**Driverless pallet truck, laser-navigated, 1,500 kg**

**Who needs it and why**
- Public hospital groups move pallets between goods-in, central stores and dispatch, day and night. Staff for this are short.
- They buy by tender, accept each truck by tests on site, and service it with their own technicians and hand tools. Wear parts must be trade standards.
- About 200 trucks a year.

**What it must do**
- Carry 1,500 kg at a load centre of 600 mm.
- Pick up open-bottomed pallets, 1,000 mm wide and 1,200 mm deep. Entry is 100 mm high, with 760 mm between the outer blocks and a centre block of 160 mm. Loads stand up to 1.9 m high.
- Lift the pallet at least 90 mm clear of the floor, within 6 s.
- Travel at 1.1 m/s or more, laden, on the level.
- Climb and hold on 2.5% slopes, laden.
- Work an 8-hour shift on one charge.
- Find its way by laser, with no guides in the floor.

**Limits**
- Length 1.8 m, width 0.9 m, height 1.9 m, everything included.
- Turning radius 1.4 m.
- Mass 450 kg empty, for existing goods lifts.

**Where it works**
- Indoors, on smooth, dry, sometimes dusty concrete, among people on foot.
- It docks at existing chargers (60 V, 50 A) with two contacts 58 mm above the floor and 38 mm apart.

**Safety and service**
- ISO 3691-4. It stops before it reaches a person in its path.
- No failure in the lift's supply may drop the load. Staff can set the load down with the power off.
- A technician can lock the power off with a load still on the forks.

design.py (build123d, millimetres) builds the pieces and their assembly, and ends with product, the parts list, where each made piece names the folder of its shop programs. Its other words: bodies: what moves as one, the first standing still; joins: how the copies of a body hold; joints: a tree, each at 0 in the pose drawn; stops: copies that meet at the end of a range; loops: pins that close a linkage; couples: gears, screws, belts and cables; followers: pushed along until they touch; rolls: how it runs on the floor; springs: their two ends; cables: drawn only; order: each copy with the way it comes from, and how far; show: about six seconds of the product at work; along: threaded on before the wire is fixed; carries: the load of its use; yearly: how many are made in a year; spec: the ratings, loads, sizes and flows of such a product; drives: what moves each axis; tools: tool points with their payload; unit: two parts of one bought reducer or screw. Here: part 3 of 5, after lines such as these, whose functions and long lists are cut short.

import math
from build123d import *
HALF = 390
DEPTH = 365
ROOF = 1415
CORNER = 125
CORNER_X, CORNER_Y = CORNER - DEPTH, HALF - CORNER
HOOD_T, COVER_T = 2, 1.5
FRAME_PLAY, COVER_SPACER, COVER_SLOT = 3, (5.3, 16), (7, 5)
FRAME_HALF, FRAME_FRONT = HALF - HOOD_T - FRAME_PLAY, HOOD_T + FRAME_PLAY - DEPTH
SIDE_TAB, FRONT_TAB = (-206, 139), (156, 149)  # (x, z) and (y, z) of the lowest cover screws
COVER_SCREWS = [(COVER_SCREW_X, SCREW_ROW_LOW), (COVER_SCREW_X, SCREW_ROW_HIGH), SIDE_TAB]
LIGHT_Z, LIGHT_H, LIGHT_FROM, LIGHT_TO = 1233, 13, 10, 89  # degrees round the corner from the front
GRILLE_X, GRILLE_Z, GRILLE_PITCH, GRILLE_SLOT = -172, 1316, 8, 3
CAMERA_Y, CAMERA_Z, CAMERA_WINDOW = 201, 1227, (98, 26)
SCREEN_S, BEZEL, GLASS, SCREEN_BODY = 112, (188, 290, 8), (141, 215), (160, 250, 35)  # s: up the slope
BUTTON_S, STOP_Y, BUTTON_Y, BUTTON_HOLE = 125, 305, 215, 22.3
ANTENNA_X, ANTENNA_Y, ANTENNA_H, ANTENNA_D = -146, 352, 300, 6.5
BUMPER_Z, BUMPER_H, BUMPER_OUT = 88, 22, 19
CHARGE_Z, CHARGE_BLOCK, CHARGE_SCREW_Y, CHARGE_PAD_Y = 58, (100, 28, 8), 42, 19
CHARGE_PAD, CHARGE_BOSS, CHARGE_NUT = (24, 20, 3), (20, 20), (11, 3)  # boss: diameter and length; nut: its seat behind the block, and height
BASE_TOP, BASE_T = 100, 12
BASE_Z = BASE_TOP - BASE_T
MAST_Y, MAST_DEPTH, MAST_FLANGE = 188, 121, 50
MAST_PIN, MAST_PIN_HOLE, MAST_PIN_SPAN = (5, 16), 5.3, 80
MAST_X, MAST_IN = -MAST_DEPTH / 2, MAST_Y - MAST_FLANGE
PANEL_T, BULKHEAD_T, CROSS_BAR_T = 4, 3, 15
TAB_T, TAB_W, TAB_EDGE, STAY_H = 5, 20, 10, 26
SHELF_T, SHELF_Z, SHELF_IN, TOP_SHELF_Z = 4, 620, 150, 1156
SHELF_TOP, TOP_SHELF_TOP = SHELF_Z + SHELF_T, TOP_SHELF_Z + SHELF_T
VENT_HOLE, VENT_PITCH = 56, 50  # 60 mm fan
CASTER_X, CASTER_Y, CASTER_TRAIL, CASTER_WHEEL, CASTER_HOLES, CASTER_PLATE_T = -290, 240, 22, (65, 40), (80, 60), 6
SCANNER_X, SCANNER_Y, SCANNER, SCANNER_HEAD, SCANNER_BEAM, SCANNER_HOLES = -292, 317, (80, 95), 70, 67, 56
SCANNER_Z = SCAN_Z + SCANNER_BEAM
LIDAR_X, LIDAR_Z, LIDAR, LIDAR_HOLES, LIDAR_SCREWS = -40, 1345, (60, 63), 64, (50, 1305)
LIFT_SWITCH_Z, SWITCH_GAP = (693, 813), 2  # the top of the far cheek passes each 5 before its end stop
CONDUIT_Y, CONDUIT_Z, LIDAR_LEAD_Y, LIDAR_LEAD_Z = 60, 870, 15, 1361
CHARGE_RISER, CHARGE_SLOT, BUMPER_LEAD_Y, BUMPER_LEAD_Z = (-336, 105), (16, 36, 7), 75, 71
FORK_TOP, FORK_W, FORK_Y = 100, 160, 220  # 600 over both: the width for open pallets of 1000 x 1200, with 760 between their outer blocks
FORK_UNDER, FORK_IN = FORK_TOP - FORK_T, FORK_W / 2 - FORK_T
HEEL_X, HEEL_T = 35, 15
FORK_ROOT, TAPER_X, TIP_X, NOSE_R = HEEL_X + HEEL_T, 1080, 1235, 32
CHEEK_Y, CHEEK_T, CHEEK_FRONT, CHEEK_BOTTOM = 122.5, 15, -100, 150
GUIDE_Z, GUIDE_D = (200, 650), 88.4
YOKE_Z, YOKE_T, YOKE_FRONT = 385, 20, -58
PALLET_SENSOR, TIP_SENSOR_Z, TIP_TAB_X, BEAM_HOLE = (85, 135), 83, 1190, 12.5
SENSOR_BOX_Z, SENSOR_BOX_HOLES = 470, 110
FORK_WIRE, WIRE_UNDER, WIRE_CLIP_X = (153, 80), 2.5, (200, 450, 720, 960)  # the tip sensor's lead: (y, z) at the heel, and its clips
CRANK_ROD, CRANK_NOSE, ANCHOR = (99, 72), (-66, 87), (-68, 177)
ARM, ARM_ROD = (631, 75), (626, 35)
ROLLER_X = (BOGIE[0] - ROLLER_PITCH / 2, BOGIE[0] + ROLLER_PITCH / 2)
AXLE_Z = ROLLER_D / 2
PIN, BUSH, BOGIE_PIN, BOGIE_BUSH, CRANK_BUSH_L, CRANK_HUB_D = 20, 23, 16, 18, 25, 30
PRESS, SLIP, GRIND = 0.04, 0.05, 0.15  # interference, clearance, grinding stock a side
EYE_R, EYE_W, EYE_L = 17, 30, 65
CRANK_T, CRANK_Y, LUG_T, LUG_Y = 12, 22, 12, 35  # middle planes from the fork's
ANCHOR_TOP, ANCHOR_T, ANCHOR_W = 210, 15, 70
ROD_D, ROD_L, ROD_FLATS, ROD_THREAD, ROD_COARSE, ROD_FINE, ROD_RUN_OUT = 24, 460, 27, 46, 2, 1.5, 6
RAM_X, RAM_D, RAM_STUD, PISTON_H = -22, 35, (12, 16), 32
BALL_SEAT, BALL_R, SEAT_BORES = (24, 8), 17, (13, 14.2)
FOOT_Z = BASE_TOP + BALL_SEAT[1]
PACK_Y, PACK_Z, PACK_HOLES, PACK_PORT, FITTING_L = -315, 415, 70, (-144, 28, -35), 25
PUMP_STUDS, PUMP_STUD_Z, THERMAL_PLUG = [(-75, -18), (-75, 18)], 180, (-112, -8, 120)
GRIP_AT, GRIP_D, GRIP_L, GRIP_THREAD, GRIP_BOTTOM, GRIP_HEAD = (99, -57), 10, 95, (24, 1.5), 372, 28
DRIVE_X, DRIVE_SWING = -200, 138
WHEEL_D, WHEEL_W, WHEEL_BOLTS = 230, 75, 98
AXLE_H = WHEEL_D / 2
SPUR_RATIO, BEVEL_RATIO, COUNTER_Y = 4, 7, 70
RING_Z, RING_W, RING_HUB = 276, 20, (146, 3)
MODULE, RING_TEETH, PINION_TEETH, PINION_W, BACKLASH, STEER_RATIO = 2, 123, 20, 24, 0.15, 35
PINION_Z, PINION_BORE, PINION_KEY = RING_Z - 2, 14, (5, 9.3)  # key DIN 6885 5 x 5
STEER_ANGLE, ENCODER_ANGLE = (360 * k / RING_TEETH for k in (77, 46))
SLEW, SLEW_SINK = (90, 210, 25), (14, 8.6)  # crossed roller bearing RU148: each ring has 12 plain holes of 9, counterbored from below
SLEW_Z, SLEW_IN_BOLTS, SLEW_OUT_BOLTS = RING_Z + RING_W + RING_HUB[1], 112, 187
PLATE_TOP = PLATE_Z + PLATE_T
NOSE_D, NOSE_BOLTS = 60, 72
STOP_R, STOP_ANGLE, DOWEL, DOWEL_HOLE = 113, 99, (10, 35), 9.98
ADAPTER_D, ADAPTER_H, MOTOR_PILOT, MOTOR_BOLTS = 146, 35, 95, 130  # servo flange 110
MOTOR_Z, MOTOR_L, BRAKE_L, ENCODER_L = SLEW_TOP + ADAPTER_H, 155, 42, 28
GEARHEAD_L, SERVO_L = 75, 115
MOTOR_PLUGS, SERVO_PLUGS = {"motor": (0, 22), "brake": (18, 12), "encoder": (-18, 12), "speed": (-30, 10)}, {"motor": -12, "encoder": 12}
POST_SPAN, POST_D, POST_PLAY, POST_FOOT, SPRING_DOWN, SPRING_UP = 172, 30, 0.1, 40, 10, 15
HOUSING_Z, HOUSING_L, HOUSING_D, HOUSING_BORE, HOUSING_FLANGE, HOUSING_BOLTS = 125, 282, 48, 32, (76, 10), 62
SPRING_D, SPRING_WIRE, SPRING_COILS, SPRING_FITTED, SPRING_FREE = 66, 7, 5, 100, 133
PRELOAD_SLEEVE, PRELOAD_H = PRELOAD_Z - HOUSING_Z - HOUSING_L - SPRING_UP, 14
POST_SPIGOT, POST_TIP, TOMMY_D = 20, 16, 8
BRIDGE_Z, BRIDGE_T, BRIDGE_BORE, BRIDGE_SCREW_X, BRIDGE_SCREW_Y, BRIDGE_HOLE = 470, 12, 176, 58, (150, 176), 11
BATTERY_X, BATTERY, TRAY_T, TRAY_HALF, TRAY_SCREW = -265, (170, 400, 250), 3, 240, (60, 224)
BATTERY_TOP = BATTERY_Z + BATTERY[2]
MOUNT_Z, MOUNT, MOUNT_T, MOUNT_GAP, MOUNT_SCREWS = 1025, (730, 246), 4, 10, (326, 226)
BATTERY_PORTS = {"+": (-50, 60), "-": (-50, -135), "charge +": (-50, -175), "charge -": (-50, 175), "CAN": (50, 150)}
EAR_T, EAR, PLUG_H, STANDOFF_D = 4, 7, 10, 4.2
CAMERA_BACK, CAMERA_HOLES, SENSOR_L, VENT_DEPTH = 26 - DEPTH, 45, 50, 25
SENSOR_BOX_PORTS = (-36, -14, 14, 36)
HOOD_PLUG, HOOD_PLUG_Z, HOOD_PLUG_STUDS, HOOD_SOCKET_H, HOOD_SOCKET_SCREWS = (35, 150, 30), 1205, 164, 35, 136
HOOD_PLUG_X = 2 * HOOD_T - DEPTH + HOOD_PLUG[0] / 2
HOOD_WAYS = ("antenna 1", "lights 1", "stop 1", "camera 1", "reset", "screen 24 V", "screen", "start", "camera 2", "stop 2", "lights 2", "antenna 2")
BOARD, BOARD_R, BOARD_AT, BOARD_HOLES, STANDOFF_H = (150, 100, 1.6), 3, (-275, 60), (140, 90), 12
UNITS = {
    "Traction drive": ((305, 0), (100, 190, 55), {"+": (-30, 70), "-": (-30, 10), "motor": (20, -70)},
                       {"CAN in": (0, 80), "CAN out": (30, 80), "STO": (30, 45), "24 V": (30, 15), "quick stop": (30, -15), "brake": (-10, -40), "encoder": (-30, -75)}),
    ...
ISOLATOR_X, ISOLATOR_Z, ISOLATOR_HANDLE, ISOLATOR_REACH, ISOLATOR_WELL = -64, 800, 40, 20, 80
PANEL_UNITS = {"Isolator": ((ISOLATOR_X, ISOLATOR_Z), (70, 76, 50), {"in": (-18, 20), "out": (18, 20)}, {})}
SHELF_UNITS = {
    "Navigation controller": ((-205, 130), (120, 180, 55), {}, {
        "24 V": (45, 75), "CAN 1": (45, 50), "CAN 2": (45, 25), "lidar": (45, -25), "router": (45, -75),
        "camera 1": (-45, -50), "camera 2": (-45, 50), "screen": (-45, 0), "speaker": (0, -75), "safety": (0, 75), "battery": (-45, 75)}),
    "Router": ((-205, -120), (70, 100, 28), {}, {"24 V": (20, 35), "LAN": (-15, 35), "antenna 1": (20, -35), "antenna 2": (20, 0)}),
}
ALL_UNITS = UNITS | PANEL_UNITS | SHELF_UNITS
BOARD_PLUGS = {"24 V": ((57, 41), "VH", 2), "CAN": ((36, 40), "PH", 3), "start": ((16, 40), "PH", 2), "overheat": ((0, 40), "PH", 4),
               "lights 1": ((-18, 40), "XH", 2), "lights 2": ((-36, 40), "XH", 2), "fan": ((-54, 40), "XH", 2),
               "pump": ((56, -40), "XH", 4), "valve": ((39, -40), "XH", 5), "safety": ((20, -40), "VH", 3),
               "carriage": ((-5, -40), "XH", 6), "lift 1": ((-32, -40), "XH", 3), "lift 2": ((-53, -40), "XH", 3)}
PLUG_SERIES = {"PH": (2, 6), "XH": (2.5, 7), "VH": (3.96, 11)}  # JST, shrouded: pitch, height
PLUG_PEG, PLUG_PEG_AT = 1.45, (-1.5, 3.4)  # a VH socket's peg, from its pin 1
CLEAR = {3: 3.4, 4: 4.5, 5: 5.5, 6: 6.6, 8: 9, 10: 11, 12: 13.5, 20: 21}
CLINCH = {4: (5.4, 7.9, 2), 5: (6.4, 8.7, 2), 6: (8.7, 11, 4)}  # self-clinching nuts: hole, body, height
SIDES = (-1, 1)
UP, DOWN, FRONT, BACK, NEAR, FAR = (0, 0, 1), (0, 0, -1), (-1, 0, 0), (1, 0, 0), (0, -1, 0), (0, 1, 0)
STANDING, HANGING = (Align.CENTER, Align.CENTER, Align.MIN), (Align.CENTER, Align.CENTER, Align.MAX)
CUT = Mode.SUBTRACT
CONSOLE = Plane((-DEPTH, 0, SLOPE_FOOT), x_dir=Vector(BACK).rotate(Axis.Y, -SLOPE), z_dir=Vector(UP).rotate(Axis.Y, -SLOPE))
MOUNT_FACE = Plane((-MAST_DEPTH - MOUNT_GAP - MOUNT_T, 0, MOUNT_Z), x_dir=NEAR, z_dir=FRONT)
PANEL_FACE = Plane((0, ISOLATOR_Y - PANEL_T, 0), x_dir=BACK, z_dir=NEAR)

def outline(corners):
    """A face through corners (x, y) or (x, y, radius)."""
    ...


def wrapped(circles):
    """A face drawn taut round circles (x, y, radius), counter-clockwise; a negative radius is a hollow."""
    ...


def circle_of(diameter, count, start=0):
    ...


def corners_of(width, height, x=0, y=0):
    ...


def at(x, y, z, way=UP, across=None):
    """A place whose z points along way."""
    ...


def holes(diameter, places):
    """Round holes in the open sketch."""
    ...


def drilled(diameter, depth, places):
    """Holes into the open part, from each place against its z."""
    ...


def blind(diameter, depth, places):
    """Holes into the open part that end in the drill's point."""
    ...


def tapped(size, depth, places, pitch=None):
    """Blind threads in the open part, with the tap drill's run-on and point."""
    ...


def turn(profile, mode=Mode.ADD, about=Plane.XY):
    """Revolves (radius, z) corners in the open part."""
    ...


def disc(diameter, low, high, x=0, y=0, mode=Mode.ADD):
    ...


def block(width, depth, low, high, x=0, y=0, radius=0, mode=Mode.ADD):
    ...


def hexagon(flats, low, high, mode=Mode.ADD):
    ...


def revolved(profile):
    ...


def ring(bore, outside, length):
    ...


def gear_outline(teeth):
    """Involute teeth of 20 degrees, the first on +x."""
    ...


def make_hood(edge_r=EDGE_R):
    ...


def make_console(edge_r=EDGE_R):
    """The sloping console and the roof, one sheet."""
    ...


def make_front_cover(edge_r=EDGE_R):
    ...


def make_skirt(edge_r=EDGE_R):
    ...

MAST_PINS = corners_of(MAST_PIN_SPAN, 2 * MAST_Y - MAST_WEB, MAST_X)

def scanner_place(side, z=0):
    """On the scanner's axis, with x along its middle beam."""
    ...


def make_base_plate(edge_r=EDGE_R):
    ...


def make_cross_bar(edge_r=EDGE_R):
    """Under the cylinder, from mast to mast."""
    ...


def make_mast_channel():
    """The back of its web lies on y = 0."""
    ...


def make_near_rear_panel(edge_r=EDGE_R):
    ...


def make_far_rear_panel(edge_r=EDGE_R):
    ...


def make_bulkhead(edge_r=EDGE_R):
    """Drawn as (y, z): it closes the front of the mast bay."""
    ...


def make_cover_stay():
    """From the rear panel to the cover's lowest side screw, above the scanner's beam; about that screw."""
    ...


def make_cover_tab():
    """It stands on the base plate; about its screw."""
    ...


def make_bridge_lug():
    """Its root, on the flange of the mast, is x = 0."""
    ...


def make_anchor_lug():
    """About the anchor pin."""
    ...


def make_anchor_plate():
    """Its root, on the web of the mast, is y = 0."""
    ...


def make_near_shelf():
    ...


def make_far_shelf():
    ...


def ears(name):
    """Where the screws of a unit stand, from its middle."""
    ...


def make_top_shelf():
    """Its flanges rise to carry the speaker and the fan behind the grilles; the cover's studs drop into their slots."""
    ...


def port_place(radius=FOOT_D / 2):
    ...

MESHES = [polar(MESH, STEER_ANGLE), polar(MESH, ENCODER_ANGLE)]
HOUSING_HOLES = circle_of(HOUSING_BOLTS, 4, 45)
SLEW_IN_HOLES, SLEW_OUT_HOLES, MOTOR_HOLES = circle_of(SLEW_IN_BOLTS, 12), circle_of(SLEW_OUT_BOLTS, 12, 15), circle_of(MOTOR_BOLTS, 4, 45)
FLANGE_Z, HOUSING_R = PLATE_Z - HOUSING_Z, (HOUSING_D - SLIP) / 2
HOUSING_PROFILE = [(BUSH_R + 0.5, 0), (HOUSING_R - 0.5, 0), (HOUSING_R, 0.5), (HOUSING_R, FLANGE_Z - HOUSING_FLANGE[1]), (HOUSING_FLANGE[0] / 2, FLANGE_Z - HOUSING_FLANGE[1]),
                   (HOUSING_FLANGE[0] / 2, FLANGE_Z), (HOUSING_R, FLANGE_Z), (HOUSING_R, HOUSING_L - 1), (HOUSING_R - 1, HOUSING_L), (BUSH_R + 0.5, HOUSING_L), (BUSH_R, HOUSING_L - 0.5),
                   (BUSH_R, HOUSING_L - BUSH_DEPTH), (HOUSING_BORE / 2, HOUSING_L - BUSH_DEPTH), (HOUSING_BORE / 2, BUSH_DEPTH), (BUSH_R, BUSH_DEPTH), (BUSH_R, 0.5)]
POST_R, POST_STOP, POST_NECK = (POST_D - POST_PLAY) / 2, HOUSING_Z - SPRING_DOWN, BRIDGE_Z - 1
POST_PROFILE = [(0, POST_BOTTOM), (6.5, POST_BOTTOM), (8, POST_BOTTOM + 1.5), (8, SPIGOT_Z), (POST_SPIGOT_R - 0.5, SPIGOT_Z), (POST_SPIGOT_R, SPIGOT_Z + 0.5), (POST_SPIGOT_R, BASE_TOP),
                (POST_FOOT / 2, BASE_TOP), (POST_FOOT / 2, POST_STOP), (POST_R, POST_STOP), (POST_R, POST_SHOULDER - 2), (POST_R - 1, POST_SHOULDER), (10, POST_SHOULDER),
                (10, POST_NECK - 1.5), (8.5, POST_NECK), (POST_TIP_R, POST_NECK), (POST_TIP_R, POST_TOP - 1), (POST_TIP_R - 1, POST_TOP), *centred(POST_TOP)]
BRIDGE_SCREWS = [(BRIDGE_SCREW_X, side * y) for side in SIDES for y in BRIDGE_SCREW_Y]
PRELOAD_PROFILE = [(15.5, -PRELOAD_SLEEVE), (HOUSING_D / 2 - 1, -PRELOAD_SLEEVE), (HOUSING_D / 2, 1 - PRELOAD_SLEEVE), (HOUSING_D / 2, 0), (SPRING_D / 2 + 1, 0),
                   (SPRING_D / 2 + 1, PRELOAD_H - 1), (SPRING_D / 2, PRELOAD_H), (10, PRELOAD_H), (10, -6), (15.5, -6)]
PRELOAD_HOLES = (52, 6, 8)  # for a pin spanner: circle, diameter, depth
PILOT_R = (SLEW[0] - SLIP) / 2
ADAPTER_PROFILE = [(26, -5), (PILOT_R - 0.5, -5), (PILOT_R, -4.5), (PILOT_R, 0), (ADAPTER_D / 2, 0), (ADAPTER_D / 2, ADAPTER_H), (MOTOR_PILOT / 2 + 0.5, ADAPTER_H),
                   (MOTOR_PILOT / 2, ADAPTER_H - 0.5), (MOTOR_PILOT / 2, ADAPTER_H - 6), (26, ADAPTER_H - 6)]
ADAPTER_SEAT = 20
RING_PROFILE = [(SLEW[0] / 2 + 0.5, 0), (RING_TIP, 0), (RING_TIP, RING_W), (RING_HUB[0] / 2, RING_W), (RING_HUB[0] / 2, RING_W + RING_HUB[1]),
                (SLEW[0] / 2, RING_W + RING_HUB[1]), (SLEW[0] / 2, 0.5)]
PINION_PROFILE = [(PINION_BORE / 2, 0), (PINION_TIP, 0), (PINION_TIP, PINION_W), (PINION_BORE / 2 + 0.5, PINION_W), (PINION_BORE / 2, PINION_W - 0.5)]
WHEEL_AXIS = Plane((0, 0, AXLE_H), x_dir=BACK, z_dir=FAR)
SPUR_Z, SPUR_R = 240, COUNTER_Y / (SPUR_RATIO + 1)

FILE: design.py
def make_guide_housing():
    with BuildPart() as part:
        turn(HOUSING_PROFILE)
        drilled(CLEAR[6], HOUSING_FLANGE[1], [(x, y, FLANGE_Z) for x, y in HOUSING_HOLES])
    return part.part


def make_guide_post():
    with BuildPart() as part:
        turn(POST_PROFILE)
        drilled(TOMMY_D, POST_FOOT, [at(-POST_FOOT / 2, 0, (BASE_TOP + POST_STOP) / 2, FRONT)])  # a bar holds it against its nuts
    return part.part


def make_post_bridge():
    """About the steering axis: it ties both posts to the masts, behind the motor and clear of the carriage."""
    edge, root = POST_SPAN + 22, -MAST_DEPTH - DRIVE_X - 3
    half = [(0, 70), (-22, edge - 44, 20), (-22, edge, 20), (root, edge, 6), (root, 120, 10), (126, 70, 20)]
    with BuildPart() as part:
        with BuildSketch():
            add(outline(half + [(c[0], -c[1], *c[2:]) for c in reversed(half)]))
            holes(BRIDGE_BORE, [(0, 0)])
            holes(POST_TIP, [(0, side * POST_SPAN) for side in SIDES])
            holes(BRIDGE_HOLE, BRIDGE_SCREWS)
            holes(GRIP_THREAD[0], [GRIP_AT])
        extrude(amount=BRIDGE_T)
    return part.part

def make_preload_nut():
    with BuildPart() as part:
        turn(PRELOAD_PROFILE)
        blind(*PRELOAD_HOLES[1:], [(x, y, PRELOAD_H) for x, y in circle_of(PRELOAD_HOLES[0], 2)])
    return part.part


def make_suspension_spring():
    """24 N/mm, 785 N as fitted."""
    return ring(SPRING_D - 2 * SPRING_WIRE, SPRING_D, SPRING_FITTED)


def make_steering_ring():
    with BuildPart() as part:
        turn(RING_PROFILE)
        with BuildSketch():
            add(gear_outline(RING_TEETH))
            holes(CLEAR[8], SLEW_IN_HOLES)
            holes(DOWEL_HOLE, [(STOP_R, 0)])
        extrude(amount=RING_W + RING_HUB[1], mode=Mode.INTERSECT)
    return part.part


def make_steering_pinion():
    with BuildPart() as part:
        with BuildSketch():
            add(gear_outline(PINION_TEETH))
            with Locations((PINION_KEY[1] / 2, 0)):
                Rectangle(PINION_KEY[1], PINION_KEY[0], mode=CUT)
        extrude(amount=PINION_W)
        turn([(0, 0), *PINION_PROFILE[:1], *PINION_PROFILE[:2:-1], (0, PINION_W)], CUT)
    return part.part


def make_motor_adapter():
    with BuildPart() as part:
        turn(ADAPTER_PROFILE)
        drilled(CLEAR[8], ADAPTER_H, [(x, y, ADAPTER_H) for x, y in SLEW_IN_HOLES])
        drilled(14, ADAPTER_H - ADAPTER_SEAT, [(x, y, ADAPTER_H) for x, y in SLEW_IN_HOLES])
        tapped(8, 16, [(x, y, ADAPTER_H) for x, y in MOTOR_HOLES])
    return part.part


def slewing_holes(spots):
    for size in ((CLEAR[8], SLEW[2]), SLEW_SINK):
        drilled(*size, [at(x, y, 0, DOWN) for x, y in spots])


def make_slewing_inner_ring():
    with BuildPart() as part:
        turn([(SLEW[0] / 2, 0), (74, 0), (74, 8.5), (78, 12.5), (74, 16.5), (74, SLEW[2]), (SLEW[0] / 2, SLEW[2])])
        slewing_holes(SLEW_IN_HOLES)
    return part.part


def make_slewing_outer_ring():
    with BuildPart() as part:
        turn([(74.1, 0), (SLEW[1] / 2, 0), (SLEW[1] / 2, SLEW[2]), (74.1, SLEW[2]), (74.1, 16.5), (78.1, 12.5), (74.1, 8.5)])
        slewing_holes(SLEW_OUT_HOLES)
    return part.part


def make_gearbox_housing():
    """A spur stage lies in its head, the bevel stage beside the wheel."""
    with BuildPart() as part:
        turn([(0, 24), (48, 24), (52, 39), (72, 39), (72, 92), (60, 104, 6), (0, 106)], about=WHEEL_AXIS)
        block(84, 60, AXLE_H, SPUR_Z, y=COUNTER_Y + 2, radius=20)
        with BuildSketch(Plane.XY.offset(SPUR_Z - 5)):
            add(wrapped([(0, 0, 73), (0, COUNTER_Y, 62)]))
        extrude(amount=29)
        disc(146, SPUR_Z, RING_Z)
        disc(2 * PILOT_R, RING_Z, SLEW_Z + 12)
        turn([(0, 23), (22.55, 23), (22.55, 44), (65, 44), (65, 84), (22.55, 84), (22.55, 99), (0, 99)], CUT, WHEEL_AXIS)
        disc(17.1, AXLE_H, SPUR_Z + 21, y=COUNTER_Y, mode=CUT)
        disc(2 * (COUNTER_Y - SPUR_R) + 2, SPUR_Z - 0.1, SPUR_Z + 18.1, y=COUNTER_Y, mode=CUT)
        disc(36.1, SPUR_Z - 0.1, SLEW_Z + 12, mode=CUT)
        disc(56.1, RING_Z - 0.1, RING_Z + 14.1, mode=CUT)
        drilled(8, 15, [(x, y, RING_Z) for x, y in SLEW_IN_HOLES])
    return part.part


def make_gearbox_input():
    """The hollow input shaft with its spur pinion and bearing."""
    with BuildPart() as part:
        turn([(0, SPUR_Z), (SPUR_R - 0.2, SPUR_Z), (SPUR_R - 0.2, SPUR_Z + 19), (18, SPUR_Z + 19), (18, RING_Z), (28, RING_Z), (28, RING_Z + 14), (18, RING_Z + 14),
              (18, MOTOR_Z - 12), (9.5, MOTOR_Z - 12), (9.5, MOTOR_Z - 57), (0, MOTOR_Z - 57)])
        block(12.3, 6, MOTOR_Z - 57, MOTOR_Z, x=6.15, mode=CUT)
    return part.part


def make_gearbox_countershaft():
    """Spur wheel and bevel pinion."""
    r = COUNTER_Y - SPUR_R - 0.2
    return revolved([(0, AXLE_H + 46), (6.8, AXLE_H + 46), (8.5, AXLE_H + 62), (8.5, SPUR_Z), (r, SPUR_Z), (r, SPUR_Z + 18), (8.5, SPUR_Z + 18), (8.5, SPUR_Z + 20.5), (0, SPUR_Z + 20.5)])


def make_gearbox_output():
    """Wheel flange, shaft and bevel wheel along z."""
    with BuildPart() as part:
        turn([(0, -5), (29.97, -5), (29.97, 7), (62, 7), (62, 23), (22.5, 23), (22.5, 44.1), (62, 44.1), (62, 61), (46, 62.7), (44, 56), (22.5, 56), (22.5, 98.9), (0, 98.9)])
        drilled(12, 16, [(x, y, 23) for x, y in circle_of(WHEEL_BOLTS, 5)])
    return part.part


def make_drive_wheel():
    w = WHEEL_W / 2
    with BuildPart() as part:
        turn([(30, -5), (82, -5, 8), (86, -w), (95, -w), (95, w), (86, w), (82, 7, 8), (30, 7)])
        drilled(CLEAR[12], 12, [(x, y, 7) for x, y in circle_of(WHEEL_BOLTS, 5)])
    return part.part


def make_drive_tyre():
    w = WHEEL_W / 2
    return revolved([(95, -w), (AXLE_H, 2 - w, 6), (AXLE_H, w - 2, 6), (95, w)])


def make_traction_stator():
    with BuildPart() as part:
        block(110, 110, 0, 12, radius=8)
        disc(MOTOR_PILOT - SLIP, -5, 0)
        with BuildSketch(Plane.XY.offset(12)):
            RegularPolygon(55, 8, major_radius=False, rotation=22.5)
        extrude(amount=MOTOR_L - 12)
        for x, size in MOTOR_PLUGS.values():
            with Locations((x, -62, MOTOR_L - 30)):
                Box(size, 22, 40)
        disc(19.1, -5, MOTOR_L, mode=CUT)
        disc(63, 21.9, MOTOR_L - 21.9, mode=CUT)
        drilled(CLEAR[8], 12, [(x, y, 12) for x, y in MOTOR_HOLES])
    return part.part


def make_traction_rotor():
    with BuildPart() as part:
        turn([(0, -55), (9.5, -55), (9.5, 22), (31, 22), (31, MOTOR_L - 22), (9.5, MOTOR_L - 22), (9.5, MOTOR_L + 4), (40, MOTOR_L + 4), (40, MOTOR_L + 12),
              (6, MOTOR_L + 12), (6, MOTOR_L + BRAKE_L + 10), (18, MOTOR_L + BRAKE_L + 10), (18, MOTOR_L + BRAKE_L + 12), (0, MOTOR_L + BRAKE_L + 12)])
        block(12, 6, -52, -12, x=6)  # key DIN 6885 6 x 6
    return part.part


def make_traction_brake():
    with BuildPart() as part:
        turn([(41, 0), (52, 0), (52, BRAKE_L, 3), (7, BRAKE_L), (7, 12.2), (41, 12.2)])
        block(10, 16, 14, 30, x=-54)
        block(4, 16, 14, BRAKE_L + 22, x=-58)  # hand release, to tow a dead truck
    return part.part


def make_traction_encoder():
    return revolved([(20, 0), (30, 0), (30, ENCODER_L, 4), (0, ENCODER_L), (0, 14), (20, 14)])


def nose_features(height):
    """The flange and nose that carry a pinion's shaft below the drive plate, in the open part."""
    low = PINION_Z + PINION_W + 3 - PLATE_TOP
    turn([(10.05, low), (NOSE_D / 2 - 3, low), ((NOSE_D - SLIP) / 2, low + 3), ((NOSE_D - SLIP) / 2, 0), (42, 0), (42, 8), (30, 8), (30, height), (0, height),
          (0, 30.1), (24.5, 30.1), (24.5, 13.9), (10.05, 13.9)])
    drilled(CLEAR[5], 8, [(x, y, 8) for x, y in circle_of(NOSE_BOLTS, 4)])


def make_steering_gearhead():
    with BuildPart() as part:
        nose_features(GEARHEAD_L)
        disc(14.1, 30, GEARHEAD_L, mode=CUT)
    return part.part


def make_steering_encoder():
    with BuildPart() as part:
        nose_features(GEARHEAD_L)
        for y in SERVO_PLUGS.values():
            disc(14, GEARHEAD_L, GEARHEAD_L + PLUG_H, y=y)
    return part.part


def make_pinion_shaft():
    """The keyed shaft of the gearhead, with its planet carrier, or of the encoder, with its code disc."""
    low = PINION_Z - PLATE_TOP
    with BuildPart() as part:
        turn([(0, low + 0.5), (PINION_BORE / 2, low + 0.5), (PINION_BORE / 2, low + PINION_W), (10, low + PINION_W), (10, 14), (24, 14), (24, 30), (0, 30)])
        block(PINION_KEY[1] - 0.3, PINION_KEY[0], low + 2, low + PINION_W - 2, x=(PINION_KEY[1] - 0.3) / 2)
        drilled(5, 14, [at(0, 0, low + 0.5, DOWN)])
    return part.part


def make_steering_stator():
    with BuildPart() as part:
        block(60, 60, 0, SERVO_L - 25, radius=7)
        disc(56, SERVO_L - 25, SERVO_L)
        for y in SERVO_PLUGS.values():
            block(14, 14, SERVO_L, SERVO_L + PLUG_H, y=y)
        disc(14.1, 0, SERVO_L - 15, mode=CUT)
        disc(33, 14.9, 85.1, mode=CUT)
    return part.part


def make_steering_rotor():
    """Its lower end is the sun gear."""
    return revolved([(0, 30.5 - GEARHEAD_L), (7, 30.5 - GEARHEAD_L), (7, 15), (16, 15), (16, 85), (7, 85), (7, SERVO_L - 16), (0, SERVO_L - 16)])


# ---------------------------------------------------------------- electrics
def unit_features(name):
    """The case of a unit in the open part, with its ears, studs and plugs."""
    _, (width, height, depth), studs, plugs = ALL_UNITS[name]
    block(width, height + 4 * EAR, 0, EAR_T, radius=3)
    block(width, height, EAR_T, depth, radius=3)
    drilled(CLEAR[4], EAR_T, [(x, y, EAR_T) for x, y in ears(name)])
    for x, y in studs.values():
        disc(14, depth, depth + 4, x, y)
        disc(8, depth, depth + PLUG_H, x, y)
    for x, y in plugs.values():
        block(14, 10, depth, depth + PLUG_H, x, y)


def unit(name, fins=0):
    width, height, depth = ALL_UNITS[name][1]
    with BuildPart() as part:
        unit_features(name)
        for k in range(fins):
            for side in SIDES:
                block(8, height, EAR_T + 4 + 7 * k, EAR_T + 8 + 7 * k, x=side * (width / 2 - 4), mode=CUT)
    return part.part


def make_isolator():
    """Its handle passes through the bracket that it is screwed to."""
    with BuildPart() as part:
        unit_features("Isolator")
        disc(ISOLATOR_HANDLE, -PANEL_T - 4, 0)
        block(10, ISOLATOR_HANDLE - 2, -PANEL_T - ISOLATOR_REACH, 0, radius=4)
        drilled(6, 10, [at(5, 10, -PANEL_T - 12, BACK)])  # for a padlock
    return part.part


def make_hood_plug():
    """Its back bears on the camera rail; z = 0 is its underside."""
    depth, width, height = HOOD_PLUG
    with BuildPart() as part:
        block(depth, width, 0, height, radius=3)
        block(EAR_T, HOOD_PLUG_STUDS + 2 * EAR, 0, height, x=(EAR_T - depth) / 2)
        drilled(CLEAR[4], EAR_T, [at(EAR_T - depth / 2, side * HOOD_PLUG_STUDS / 2, height / 2, BACK) for side in SIDES])
        drilled(4, 8, [at(0, side * HOOD_SOCKET_SCREWS / 2, 0, DOWN) for side in SIDES])
        block(depth - 10, HOOD_SOCKET_SCREWS - 16, 0, 10, radius=2, mode=CUT)
    return part.part


def make_hood_socket():
    """It goes up into the hood plug."""
    depth, width, _ = HOOD_PLUG
    with BuildPart() as part:
        block(depth - 2, width, -6, 0, radius=3)
        block(depth - 4, HOOD_SOCKET_SCREWS - 12, -HOOD_SOCKET_H, 0, radius=3)
        block(depth - 10.4, HOOD_SOCKET_SCREWS - 16.4, 0, 9, radius=2)
        drilled(CLEAR[4], 6, [(0, side * HOOD_SOCKET_SCREWS / 2, 0) for side in SIDES])
    return part.part


def first_pin(name):
    """Where pin 1 of a plug stands on the board."""
    (x, y), series, poles = BOARD_PLUGS[name]
    return Vector(x - PLUG_SERIES[series][0] * (poles - 1) / 2, y)


def make_io_board():
    with BuildPart() as part:
        with BuildSketch():
            RectangleRounded(*BOARD[:2], BOARD_R)
            holes(3.2, corners_of(*BOARD_HOLES))
            holes(PLUG_PEG, [first_pin(name) + PLUG_PEG_AT for name, (_, series, _) in BOARD_PLUGS.items() if series == "VH"])
        extrude(amount=BOARD[2])
    return part.part


def make_battery():
    with BuildPart() as part:
        block(*BATTERY[:2], 0, BATTERY[2], radius=5)
        fillet(part.edges().group_by(Axis.Z)[-1], 4)
        for x, y in BATTERY_PORTS.values():
            disc(18, BATTERY[2], BATTERY[2] + 4, x, y)
            disc(10, BATTERY[2], BATTERY[2] + PLUG_H, x, y)
    return part.part


def make_lidar():
    r, height = LIDAR[0] / 2, LIDAR[1]
    with BuildPart() as part:
        block(76, 76, 0, EAR_T, radius=5)
        turn([(0, 0), (r, 0), (r, height - r - 2), (r - 2, height - r - 2), (r - 2, height, r - 3), (0, height)])
        with Locations(*[at(10 - r, side * LIDAR_LEAD_Y, LIDAR_LEAD_Z - LIDAR_Z, FRONT) for side in SIDES]):
            Cylinder(6, 22, align=STANDING)
        drilled(CLEAR[4], EAR_T, [(x, y, EAR_T) for x, y in corners_of(LIDAR_HOLES, LIDAR_HOLES)])
    return part.part


def make_safety_scanner():
    """It hangs from z = 0; its cap is sunk in the base plate."""
    (width, height), r, beam = SCANNER, SCANNER_HEAD / 2, -SCANNER_BEAM
    with BuildPart() as part:
        block(width, width, beam + 19, 0, radius=12)
        turn([(0, -height), (r - 3, -height, 4), (r - 3, beam - 14), (r - 5, beam - 14), (r - 1, beam + 12), (r, beam + 12), (r, 0), (0, 0)])
        disc(14, 0, SHELF_T + PLUG_H)
        drilled(4, 8, corners_of(SCANNER_HOLES, SCANNER_HOLES))
    return part.part


def make_depth_camera():
    with BuildPart() as part:
        block(90, 25, 0, CAMERA_BACK + DEPTH - 0.5, radius=5)
        drilled(3, 4, [at(side * CAMERA_HOLES / 2, 0, 0, DOWN) for side in SIDES])
    return part.part


def make_proximity_sensor():
    """M12 x 1; it looks toward -z."""
    return revolved([(0, 0), (5.5, 0), (6, 0.5), (6, SENSOR_L - 5), (4, SENSOR_L - 5), (4, SENSOR_L), (0, SENSOR_L)])


def make_sensor_box():
    with BuildPart() as part:
        block(SENSOR_BOX_HOLES + 14, 30, 0, EAR_T, radius=5)
        block(SENSOR_BOX_HOLES - 14, 30, 0, 24, radius=3)
        for x in SENSOR_BOX_PORTS:
            with Locations(at(x, -15, 14, NEAR)):
                Cylinder(6, PLUG_H, align=STANDING)
        with Locations(at(0, 15, 14, FAR)):
            Cylinder(8, PLUG_H, align=STANDING)
        drilled(CLEAR[4], EAR_T, [(side * SENSOR_BOX_HOLES / 2, 0, EAR_T) for side in SIDES])
    return part.part


def grommet(hole, bore, wall):
    """The sheet lies between z = 0 and wall."""
    r, lip = hole / 2, 0.6 * hole
    return revolved([(bore / 2, -2), (lip, -2, 1), (lip, 0), (r, 0), (r, wall), (lip, wall), (lip, wall + 2, 1), (bore / 2, wall + 2)])


def cable_entry(x, y, slot, level, wall):
    """A split rubber insert for a slot in a plate; it grips each lead that passes."""
    width, length, corner = slot
    leads = [(laid["d"], a) for laid in CABLES for (_, a, _), (_, b, _) in zip(laid["through"], laid["through"][1:]) if (a[2] - level) * (b[2] - level) < 0]
    with BuildPart() as part:
        block(width, length, level, level + wall, x, y, corner)
        for low in (level - 2, level + wall):
            block(width + 4, length + 4, low, low + 2, x, y, corner + 2)
        for d, spot in leads:
            if abs(spot[0] - x) < width / 2 and abs(spot[1] - y) < length / 2:
                disc(d, level - 2, level + wall + 2, *spot[:2], CUT)
    return part.part


def make_wire_clip():
    with BuildPart() as part:
        block(20, 6, -0.8, 0)
        block(6, 6, -WIRE_UNDER - 2.5, 0)
        with Locations(at(0, 0, -WIRE_UNDER, BACK)):
            Cylinder(1.5, 6, mode=CUT)
    return part.part


def vent_features():
    block(60, 60, 0, EAR_T, radius=4)
    drilled(CLEAR[4], EAR_T, [(x, y, EAR_T) for x, y in corners_of(VENT_PITCH, VENT_PITCH)])


def make_fan():
    with BuildPart() as part:
        vent_features()
        disc(60, 0, VENT_DEPTH)
        disc(VENT_HOLE, 0, VENT_DEPTH, mode=CUT)
        disc(26, 2, VENT_DEPTH)
        with PolarLocations(20, 7):
            with Locations((0, 0, VENT_DEPTH / 2)):
                Box(18, 1.2, 18, rotation=(35, 0, 0))
        for radius in (18, 23):
            turn([(radius - 0.8, VENT_DEPTH - 1.6), (radius + 0.8, VENT_DEPTH - 1.6), (radius + 0.8, VENT_DEPTH), (radius - 0.8, VENT_DEPTH)])
        for size in ((58, 2), (2, 58)):
            block(*size, VENT_DEPTH - 1.6, VENT_DEPTH)
    return part.part


def make_speaker():
    with BuildPart() as part:
        vent_features()
        turn([(0, 0), (28, 0), (28, 7), (16, 16), (16, VENT_DEPTH), (0, VENT_DEPTH)])
        turn([(0, 0), (25, 0), (8, 10), (0, 8)], CUT)
    return part.part


# ---------------------------------------------------------------- standard parts
def make_cap_screw(size, length):
    head, key = {3: (5.5, 2.5), 4: (7, 3), 5: (8.5, 4), 6: (10, 5), 8: (13, 6), 10: (16, 8), 12: (18, 10)}[size]
    with BuildPart() as part:
        turn([(0, -length), (size / 2 - 0.4, -length), (size / 2, 0.4 - length), (size / 2, 0), (head / 2, 0), (head / 2, 0.9 * size), (head / 2 - 0.1 * size, size), (0, size)])
        hexagon(key, 0.45 * size, size, CUT)
    return part.part


def make_button_screw(size, length):
    head, height, key = {4: (7.6, 2.2, 2.5), 5: (9.5, 2.75, 3), 8: (14, 4.4, 5)}[size]
    with BuildPart() as part:
        turn([(0, -length), (size / 2 - 0.4, -length), (size / 2, 0.4 - length), (size / 2, 0), (head / 2, 0), (head / 2, 0.15 * height), (0.35 * head, 0.75 * height, size / 2), (0.2 * head, height), (0, height)])
        hexagon(key, 0.3 * height, height, CUT)
    return part.part


def make_nut(size, flats, height):
    with BuildPart() as part:
        hexagon(flats, 0, height)
        edge = 0.062 * flats
        turn([(size / 2, 0), (flats / 2, 0), (0.58 * flats, edge), (0.58 * flats, height - edge), (flats / 2, height), (size / 2, height)], Mode.INTERSECT)
    return part.part


def make_set_screw(size, length):
    with BuildPart() as part:
        turn([(0, -length), (size / 2 - 0.6, -length), (size / 2, 0.6 - length), (size / 2, 0), (0, 0)])
        hexagon(size / 2, -0.6 * size, 0, CUT)
    return part.part


def make_clinch_stud(size, length):
    return revolved([(0, 0), (size / 2, 0), (size / 2, length - 0.5), (size / 2 - 0.5, length), (0, length)])


def make_dowel(diameter, length):
    r, edge = diameter / 2, diameter / 10
    return revolved([(0, 0), (r - edge, 0), (r, edge), (r, length - edge), (r - edge, length), (0, length)])


def make_clinch_nut(size):
    hole, body, height = CLINCH[size]
    return revolved([(size / 2, -0.9), (hole / 2, -0.9), (hole / 2, 0), (body / 2, 0), (body / 2, height), (size / 2, height)])


# ---------------------------------------------------------------- places
FORKS = [side * FORK_Y for side in SIDES]
DRIVE, CYLINDER = Location((DRIVE_X, 0, 0)), Location((RAM_X, 0, 0))
ROD_WAY = Vector(ARM_ROD[0] - CRANK_ROD[0], 0, ARM_ROD[1] - CRANK_ROD[1]).normalized()
LINK_WAY = Vector(ANCHOR[0] - CRANK_NOSE[0], 0, ANCHOR[1] - CRANK_NOSE[1]).normalized()
PAIRS = [(y, side) for y in FORKS for side in SIDES]
ROLLERS = [(y, (x, AXLE_Z)) for y in FORKS for x in ROLLER_X]
GUIDES = [at(MAST_X, side * (CHEEK_Y + CHEEK_T / 2), z, (0, side, 0)) for side in SIDES for z in GUIDE_Z]
CASTERS = [Location((CASTER_X, side * CASTER_Y, 0)) for side in SIDES]
GEARHEADS = [DRIVE * Location((x, y, PLATE_TOP)) for x, y in MESHES]
PINION_TURNS = [Rotation(0, 0, angle + 180 + 180 / PINION_TEETH) for angle in (STEER_ANGLE, ENCODER_ANGLE)]
CHARGER = at(-DEPTH, 0, CHARGE_Z, FRONT, NEAR)
CONSOLE_FACE = CONSOLE.offset(HOOD_T).location
LIGHTS = [Location((CORNER_X, side * CORNER_Y, LIGHT_Z), 180 - side * (LIGHT_FROM + LIGHT_TO) / 2) for side in SIDES]
VENTS = [at(GRILLE_X, side * (FRAME_HALF - SHELF_T), GRILLE_Z, (0, -side, 0)) for side in SIDES]
SENSOR_BOX = at(HEEL_X, 0, SENSOR_BOX_Z, FRONT, NEAR)
BOARD_PLACE = MOUNT_FACE.location * Location((*BOARD_AT, STANDOFF_H - MOUNT_T))
PACK = Location((-PANEL_T, PACK_Y, PACK_Z))
FITTING = CYLINDER * Location((0, 0, FOOT_Z)) * port_place()
BALL_SEATS = [CYLINDER * Location((0, 0, z)) for z in (BASE_TOP, YOKE_Z - BALL_SEAT[1])]
POSTS = [(0, side * POST_SPAN) for side in SIDES]
BRACKETS, SCANNERS = ([scanner_place(side, z) for side in SIDES] for z in (BASE_TOP, SCANNER_Z))
HOOD_JOINT = Location((HOOD_PLUG_X, 0, HOOD_PLUG_Z))
PLUG_STUDS = [at(HOOD_T - DEPTH, side * HOOD_PLUG_STUDS / 2, HOOD_PLUG_Z + HOOD_PLUG[2] / 2, BACK) for side in SIDES]
TIP_SENSORS = [at(TIP_X - 12, y, TIP_SENSOR_Z, FRONT) for y in FORKS]
PALLET_SENSORS = [at(FORK_ROOT - 2, side * PALLET_SENSOR[0], PALLET_SENSOR[1], FRONT) for side in SIDES]
LIFT_SWITCHES = [at(CHEEK_FRONT - SWITCH_GAP, CHEEK_Y, z, FRONT) for z in LIFT_SWITCH_Z]
ZERO_SWITCH = DRIVE * Location((STOP_R, 0, RING_Z + DOWEL[1] + 2))


def upright(y, spot=(0, 0), across=None):
    """For a plate drawn as (x, z), with its middle at y."""
    return at(spot[0], y, spot[1], NEAR, across)


def crosswise(spot, y, length):
    """For a round piece of that length along y, with its middle at y."""
    return at(spot[0], y - length / 2, spot[1], FAR)


def unit_place(name):
    if name in UNITS:
        return MOUNT_FACE.location * Location(UNITS[name][0])
    if name in PANEL_UNITS:
        return PANEL_FACE.location * Location(PANEL_UNITS[name][0])
    return Location((*SHELF_UNITS[name][0], TOP_SHELF_TOP))


def side_screws(spots, inset):
    return [at(x, side * (HALF - inset), z, (0, side, 0)) for side in SIDES for x, z in spots]


def cover_screws(inset):
    return side_screws(COVER_SCREWS, inset) + [at(inset - DEPTH, side * FRONT_TAB[0], FRONT_TAB[1], FRONT) for side in SIDES]


def each(piece, places):
    return [place * piece for place in places]


def on(place, spots, z, way=UP):
    return [place * at(x, y, z, way) for x, y in spots]


# ---------------------------------------------------------------- cables
# Between their grommets the leads are tied into looms, and each ends in a lug or a keyed plug
BEND = 3.3  # bend radius in diameters
RED, BLACK, ORANGE, SIGNAL, DATA, SAFE = "#c0281e plastic", "black rubber", "#e07818 plastic", "grey plastic", "#3a9a50 plastic", "#e0c020 plastic"
FREE = "free"


def end(place, x=0, y=0, z=0, way=UP):
    """Where a lead leaves a piece, and the way it points."""
    plane = Plane(place * at(x, y, z, way))
    return plane.origin, plane.z_dir


def port(name, terminal):
    if name == "Battery":
        return end(Location((BATTERY_X, 0, BATTERY_TOP)), *BATTERY_PORTS[terminal], PLUG_H)
    if name == "IO board":
        spot, series, _ = BOARD_PLUGS[terminal]
        return end(BOARD_PLACE, *spot, BOARD[2] + PLUG_SERIES[series][1])
    _, size, studs, plugs = ALL_UNITS[name]
    return end(unit_place(name), *(studs | plugs)[terminal], size[2] + PLUG_H)


def cable(d, finish, start, first, way, last, finish_at):
    """A lead that stands first and last mm out of its two ends. way: its corners, and the bodies that carry what follows."""
    body, corners = "chassis", []
    for spot in (start[0], start[0] + start[1] * first, *way, finish_at[0] + finish_at[1] * last, finish_at[0]):
        if isinstance(spot, str):
            body = spot
        else:
            corners.append((body, Vector(spot)))
    through = [(corners[0][0], corners[0][1], start[1])]
    for (_, before), (body, corner), (_, after) in zip(corners, corners[1:], corners[2:]):
        come, go = (corner - before).normalized(), (after - corner).normalized()
        setback = BEND * d * math.tan(math.radians(come.get_angle(go)) / 2)
        if body != FREE and setback > 0.5:
            through += [(body, corner - come * setback, come), (body, corner + go * setback, go)]
    through.append((body, corners[-1][1], -finish_at[1]))
    return {"d": d, "finish": finish, "through": [[body, [round(v, 1) for v in spot], [round(v, 3) for v in heading]] for body, spot, heading in through]}


def lead(d, finish, start, level, *way, to, last=None):
    """From a terminal out to the level (x on the electrical plate, z on the shelves), and on to another end."""
    reach = lambda spot, heading: abs(level - spot.dot(Vector(*map(abs, heading))))
    return cable(d, finish, start, reach(*start), way, last or reach(*to), to)


def to_motor(d, finish, start, terminal, x, y, *way):
    """Down the near riser, and in a slack arch to the steered motor."""
    plug = end(DRIVE, MOTOR_PLUGS[terminal][0], -64, MOTOR_Z + MOTOR_L - 10)
    return lead(d, finish, start, x, *way, (x + 8, y, 860), (x + 8, y, 505), (x + 8, y + 85, 505), FREE, (x + 8, y + 85, 575), (plug[0].X, plug[0].Y, 575), "steering head", to=plug, last=12)


def over_hood_plug(name, d, finish, start, first, way, onward, last, finish_at):
    """Two leads: from the chassis in a service loop up into the socket, and from the plug to what the hood carries."""
    y = 10 * (HOOD_WAYS.index(name) - (len(HOOD_WAYS) - 1) / 2)
    return [cable(d, finish, start, first, way, 70, end(HOOD_JOINT, 0, y, -HOOD_SOCKET_H, DOWN)),
            cable(d, finish, end(HOOD_JOINT, HOOD_PLUG[0] / 2, y, HOOD_PLUG[2] / 2, BACK), 18, onward, last, finish_at)]


def off_shelf(name, terminal, first):
    """A plug on the top shelf, and the way from it down over the shelf's edge."""
    start = port(name, terminal)
    return start, first, [(-290, start[0].Y, start[0].Z + first), (-290, start[0].Y, 1100)]


def to_fork_tip(side):
    y, high = side * FORK_WIRE[0], FORK_UNDER - WIRE_UNDER
    way = [(5, side * 91, YOKE_Z + 32), (5, side * 91, 300), (20, side * 104, 200), (20, side * 104, FORK_WIRE[1]), (20, y, FORK_WIRE[1]), (70, y, FORK_WIRE[1]), (130, y, high), (TAPER_X - 40, y, high)]
    return on_body("fork frame", cable(3, SIGNAL, end(SENSOR_BOX, -side * SENSOR_BOX_PORTS[3], -15 - PLUG_H, 14, NEAR), 22, way, 30, end(TIP_SENSORS[side > 0], z=SENSOR_L)))


def to_pallet_sensor(side):
    way = [(0, side * 80, YOKE_Z + 26), (0, side * 80, 300)]
    return on_body("fork frame", cable(3, SIGNAL, end(SENSOR_BOX, -side * SENSOR_BOX_PORTS[2], -15 - PLUG_H, 14, NEAR), 34, way, 14, end(PALLET_SENSORS[side > 0], z=SENSOR_L)))


def on_body(body, laid):
    return laid | {"through": [[body, *point[1:]] for point in laid["through"]]}

def under_console(y):
    return end(CONSOLE.location, BUTTON_S, y, -48, DOWN)


def screen_plug(y):
    return end(CONSOLE_FACE, SCREEN_S, y, -SCREEN_BODY[2] - PLUG_H, DOWN)


def lidar_plug(side):
    return end(Location((LIDAR_X, 0)), -LIDAR[0] / 2 - 12, side * LIDAR_LEAD_Y, LIDAR_LEAD_Z, FRONT)


def light_lead(side):
    return end(LIGHTS[side > 0], CORNER - HOOD_T - 6, way=FRONT)


NAV, SAFETY, IO = "Navigation controller", "Safety controller", "IO board"
POWER_CABLES = [
    cable(7, RED, port("Battery", "+"), 53, [], 50, port("Main fuse", "in")),
    lead(7, RED, port("Main fuse", "out"), -226, (-226, 175, 912), (-150, 240, 860), to=port("Isolator", "in"), last=45),
    cable(7, RED, port("Isolator", "out"), 75, [(-160, 222, 865), (-240, 200, 915), (-240, 120, 1000)], 35, port("Main contactor", "in")),
    lead(3.5, RED, port("Converter fuse", "out"), -208, to=port("Precharge relay", "in")),
    lead(6, RED, port("Precharge relay", "out"), -274, to=port("Main contactor", "out")),
    lead(7, RED, port("Main contactor", "out"), -250, to=port("Traction drive", "+")),
    lead(6, RED, port("Main contactor", "out"), -228, to=port("Steering fuse", "in")),
    lead(4, RED, port("Steering fuse", "out"), -222, to=port("Steering drive", "+")),
    lead(6, RED, port("Main contactor", "out"), -262, to=port("Pump fuse", "in")),
    lead(6, RED, port("Pump fuse", "out"), -232, to=port("Pump contactor", "in")),
    lead(6, RED, port("Main contactor", "in"), -252, to=port("Converter fuse", "in")),
    lead(3.5, RED, port("Converter fuse", "out"), -218, to=port("Converter", "+")),
    cable(7, BLACK, port("Battery", "-"), 68, [], 60, port("Return busbar", "battery")),
    lead(7, BLACK, port("Return busbar", "traction"), -228, to=port("Traction drive", "-")),
    lead(4, BLACK, port("Return busbar", "steering"), -208, to=port("Steering drive", "-")),
    lead(3.5, BLACK, port("Return busbar", "converter"), -244, (-244, -40, 1050), to=port("Converter", "-")),
    *[lead(6, finish, start, level, (level, -250, 925), (x, y, 860), (x, y, PACK_Z + PUMP_STUD_Z - 5), to=end(PACK, stud[0] - 4, stud[1], PUMP_STUD_Z - 5, FRONT), last=10)
      for finish, start, level, x, y, stud in ((RED, port("Pump contactor", "out"), -284, -150, PACK_Y + PUMP_STUDS[0][1], PUMP_STUDS[0]),
                                               (BLACK, port("Return busbar", "pump"), -272, -150, PACK_Y + PUMP_STUDS[1][1], PUMP_STUDS[1]))],
    cable(6, RED, port("Battery", "charge +"), 40, [], 110, port("Charge fuse", "in")),
    *[cable(6, finish, start, first, [(-232, side * 290, 917), (-232, side * 290, 585), (-335, side * 215, 520), (-335, side * 215, 300), (CHARGE_RISER[0], side * 112, 230),
                                      (CHARGE_RISER[0], side * 112, CHARGE_Z)], 26, end(CHARGER, -side * CHARGE_PAD_Y, 0, -sum(CHARGE_NUT), DOWN))
      for finish, start, first, side in ((RED, port("Charge fuse", "out"), 118, -1), (BLACK, port("Battery", "charge -"), 30, 1))],
]
DRIVE_CABLES = [
    to_motor(11, ORANGE, port("Traction drive", "motor"), "motor", -240, -305),
    lead(5, ORANGE, port("Traction drive", "brake"), -292, to=port("Brake relay", "in")),
    to_motor(5, ORANGE, port("Brake relay", "out"), "brake", -219, -293, (-219, 130, 935), (-219, -230, 935)),
    to_motor(6, DATA, port("Traction drive", "encoder"), "encoder", -223, -283),
    to_motor(5, SAFE, port(SAFETY, "speed"), "speed", -238, -322, (-238, -230, 930)),
    *[lead(d, finish, port("Steering drive", terminal), x, (x, -250, 905), (-205, y, 860), (-205, y, z), FREE, (-250, -200, z), "drive carrier",
           to=end(GEARHEADS[0], 0, SERVO_PLUGS[terminal], GEARHEAD_L + SERVO_L + PLUG_H), last=z - PLATE_TOP - GEARHEAD_L - SERVO_L - PLUG_H)
      for d, finish, terminal, x, y, z in ((7, ORANGE, "motor", -216, -325, 562), (6, DATA, "encoder", -240, -276, 572))],
    *[lead(5, finish, start, level, (level, 240, 905), (x, 280, 870), (x, 280, 550), "drive carrier", to=end(GEARHEADS[1], 0, y, GEARHEAD_L + PLUG_H), last=75)
      for finish, start, level, x, y in ((DATA, port("Steering drive", "CAN out"), -296, -200, SERVO_PLUGS["motor"]), (SAFE, port(SAFETY, "angle"), -270, -212, SERVO_PLUGS["encoder"]))],
    lead(3, SIGNAL, port("Steering drive", "zero"), -204, (-204, -240, 895), (-168, -278, 860), (-168, -278, 440), (-143, -230, 420), (-143, -110, 420), "drive carrier", (-78, -80, 410),
         to=end(ZERO_SWITCH, z=SENSOR_L), last=40),
    lead(5, DATA, port("Traction drive", "CAN out"), -236, (-236, -280, 1135), to=port("Steering drive", "CAN in")),
    lead(5, DATA, port("Traction drive", "CAN in"), -304, (-304, -305, 1262), to=port(NAV, "CAN 1"), last=37),
    lead(4, SAFE, port(SAFETY, "brake"), -240, to=port("Brake relay", "coils")),
    lead(3, SAFE, port(SAFETY, "quick stop"), -322, to=port("Traction drive", "quick stop")),
    lead(4, SAFE, port(SAFETY, "STO 1"), -308, to=port("Traction drive", "STO")),
    lead(4, SAFE, port(SAFETY, "STO 2"), -314, to=port("Steering drive", "STO")),
    lead(4, SAFE, port(SAFETY, "contactor"), -256, to=port("Main contactor", "coil")),
    lead(3, SAFE, port(SAFETY, "mirror"), -268, to=port("Main contactor", "mirror")),
    lead(3, SAFE, port(SAFETY, "precharge"), -234, to=port("Precharge relay", "coil")),
    lead(4, SIGNAL, port("Terminal block", "traction"), -280, to=port("Traction drive", "24 V")),
    lead(4, SIGNAL, port("Terminal block", "steering"), -287, to=port("Steering drive", "24 V")),
]
CONTROL_CABLES = [
    lead(5, SIGNAL, port("Converter", "24 V"), -210, to=port("Terminal block", "in")),
    lead(4, SIGNAL, port("Terminal block", "board"), -196, to=port(IO, "24 V")),
    lead(4, SIGNAL, port("Terminal block", "safety"), -230, to=port(SAFETY, "24 V")),
    lead(4, SIGNAL, port("Terminal block", "controller"), -290, (-290, 160, 1250), to=port(NAV, "24 V"), last=25),
    lead(4, SIGNAL, port("Terminal block", "router"), -320, (-320, 60, 1150), (-290, -85, 1225), to=port("Router", "24 V"), last=27),
    lead(4, SIGNAL, port("Terminal block", "lidar"), -300, (-300, -LIDAR_LEAD_Y, 1150), (-285, -LIDAR_LEAD_Y, 1195), (-160, -LIDAR_LEAD_Y, 1270), to=lidar_plug(-1), last=78),
    lead(4, SAFE, port(SAFETY, "board"), -232, to=port(IO, "safety")),
    lead(4, SIGNAL, port(IO, "pump"), -226, to=port("Pump contactor", "coil")),
    lead(4, SIGNAL, port(IO, "valve"), -332, (-332, -240, 935), (-190, -335, 860), (-190, -335, 470), to=end(PACK, -158, -8, 12, FRONT), last=28),
    lead(3, SIGNAL, port(IO, "overheat"), -326, (-326, -235, 945), (-176, -323, 860), to=end(PACK, *THERMAL_PLUG, FRONT), last=60),
    lead(5, DATA, port(IO, "CAN"), -298, (-298, 239, 1272), to=port(NAV, "CAN 2"), last=47),
    lead(5, DATA, port(SAFETY, "LAN"), -286, (-286, 320, 1190), (-250, 260, 1250), to=port(NAV, "safety"), last=25),
    cable(5, DATA, port("Battery", "CAN"), 25, [(-302, 180, 930), (-302, 180, 1248)], 23, port(NAV, "battery")),
    lead(5, DATA, port(NAV, "router"), 1246, to=port("Router", "LAN")),
    cable(6, DATA, port(NAV, "lidar"), LIDAR_LEAD_Z - 1225, [], 72, lidar_plug(1)),
    cable(3, SIGNAL, port(NAV, "speaker"), 70, [], 25, end(VENTS[0], z=VENT_DEPTH)),
    lead(3, SIGNAL, port(IO, "fan"), -176, (-176, 320, 1200), to=end(VENTS[1], z=VENT_DEPTH), last=39),
    *[lead(3, SIGNAL, port(IO, f"lift {k + 1}"), x, (x, y, 885), (-167, y, 850), (-167, y, z), to=end(LIFT_SWITCHES[k], z=SENSOR_L), last=14)
      for k, (x, y, z) in enumerate(zip((-240, -246), (320, 335), LIFT_SWITCH_Z))],
    lead(6, SAFE, port(SAFETY, "scanner 1"), -248, (-215, 300, 850), (-215, 300, 565), (-345, 170, 565), (-345, -170, 565), to=end(SCANNERS[0], z=SHELF_T + PLUG_H), last=290),
    lead(6, SAFE, port(SAFETY, "scanner 2"), -248, (-215, 315, 850), (-215, 315, 520), to=end(SCANNERS[1], z=SHELF_T + PLUG_H), last=220),
    lead(3, SAFE, port(SAFETY, "bumper"), -231, (-200, 330, 850), (-200, 330, 480), (-348, 230, 300), (-348, 96, 200), (CHARGE_RISER[0], 96, 160), (CHARGE_RISER[0], 96, BUMPER_LEAD_Z),
         (CHARGE_RISER[0], BUMPER_LEAD_Y, BUMPER_LEAD_Z), to=end(Location(), -DEPTH - 14, BUMPER_LEAD_Y, BUMPER_Z - BUMPER_H / 2, (1, 0, -1)), last=10),
    lead(7, BLACK, port(IO, "carriage"), -262, (-262, 200, 925), (-230, CONDUIT_Y, 912), (-165, CONDUIT_Y, CONDUIT_Z + 22), (-140, CONDUIT_Y, CONDUIT_Z), (-85, CONDUIT_Y, CONDUIT_Z), FREE, (-85, CONDUIT_Y, 560),
         (-55, 0, 520), "fork frame", (-50, 0, 600), to=end(SENSOR_BOX, 0, 15 + PLUG_H, 14, FAR), last=105),
    *[lay(side) for lay in (to_fork_tip, to_pallet_sensor) for side in SIDES],
]
HOOD_CABLES = [
    *over_hood_plug("screen 24 V", 4, SIGNAL, port("Terminal block", "screen"), 140, [], [], 25, screen_plug(-30)),
    *over_hood_plug("screen", 5, DATA, *off_shelf(NAV, "screen", 18), [], 25, screen_plug(30)),
    *over_hood_plug("start", 3, SIGNAL, port(IO, "start"), 160, [], [(-300, 150, 1225)], 25, under_console(BUTTON_Y)),
    *over_hood_plug("reset", 3, SAFE, port(SAFETY, "reset"), 105, [], [(-300, -150, 1225)], 25, under_console(-BUTTON_Y)),
]
for k, side in enumerate(SIDES, 1):
    HOOD_CABLES += [
        *over_hood_plug(f"camera {k}", 4, BLACK, *off_shelf(NAV, f"camera {k}", 16), [], 30, end(Location(), CAMERA_BACK, side * (CAMERA_Y + 39), CAMERA_Z, BACK)),
        *over_hood_plug(f"antenna {k}", 3, BLACK, *off_shelf("Router", f"antenna {k}", 14), [(-300, side * 260, 1215), (-265, side * 345, 1255), (-215, side * 345, 1370)], 33,
                        end(Location(), ANTENNA_X, side * ANTENNA_Y, ROOF - 12, DOWN)),
        *over_hood_plug(f"lights {k}", 3, SIGNAL, port(IO, f"lights {k}"), 160 + 6 * k, [], [], 30, light_lead(side)),
        *over_hood_plug(f"stop {k}", 4, SAFE, port(SAFETY, f"stop {k}"), 105 + 6 * k, [], [(-295, side * 250, 1235)], 25, under_console(side * STOP_Y)),
    ]
CABLES = POWER_CABLES + DRIVE_CABLES + CONTROL_CABLES + HOOD_CABLES


if __name__ == "__main__":
    sensor, sensor_nut, rod_nut = make_proximity_sensor(), make_nut(12, 18, 6), make_nut(ROD_D, 36, 12)
    bush, short_m4, long_m4, long_m5 = ring(PIN, BUSH, EYE_W), make_button_screw(4, 6), make_cap_screw(4, 8), make_cap_screw(5, 12)
    cover_screw, cover_spacer = make_button_screw(4, 10), ring(*COVER_SPACER, FRAME_PLAY)
    assembly = Compound(children=[
        Location((0, 0, BASE_Z)) * make_base_plate(),  # Base plate-1
        at(RAM_X, 0, 0, BACK) * make_cross_bar(),  # Cross bar-1
        make_skirt(),  # Skirt-1
        *each(make_mast_channel(), [at(MAST_X, side * MAST_Y, BASE_TOP, UP, (-side, 0, 0)) for side in SIDES]),  # Mast channel
        *each(make_dowel(*MAST_PIN), on(Location(), MAST_PINS, BASE_TOP - MAST_PIN[1] / 2)),  # Mast pin
        at(-PANEL_T / 2, 0, 0, FRONT, NEAR) * make_near_rear_panel(),  # Near rear panel-1
        at(-PANEL_T / 2, 0, 0, BACK, FAR) * make_far_rear_panel(),  # Far rear panel-1
        at(-MAST_DEPTH, 0, 0, BACK) * make_bulkhead(),  # Bulkhead-1
        *each(make_bridge_lug(), [at(-MAST_DEPTH, side * (MAST_Y - MAST_FLANGE / 2), BRIDGE_Z) for side in SIDES]),  # Bridge lug
        *each(make_cover_stay(), [upright(side * (FRAME_HALF - TAB_T / 2), SIDE_TAB) for side in SIDES]),  # Cover stay
        *each(make_cover_tab(), [at(FRAME_FRONT, side * FRONT_TAB[0], FRONT_TAB[1], BACK) for side in SIDES]),  # Cover tab
        *each(make_anchor_plate(), [at(ANCHOR[0], side * MAST_Y, ANCHOR_TOP, UP, (side, 0, 0)) for side in SIDES]),  # Anchor plate
        *each(make_anchor_lug(), [upright(y + side * CRANK_Y, ANCHOR) for y, side in PAIRS]),  # Anchor lug
        make_near_shelf(),  # Near shelf-1
        make_far_shelf(),  # Far shelf-1
        make_top_shelf(),  # Top shelf-1

        make_hood(),  # Hood-1
        make_console(),  # Console-1
        make_front_cover(),  # Front cover-1
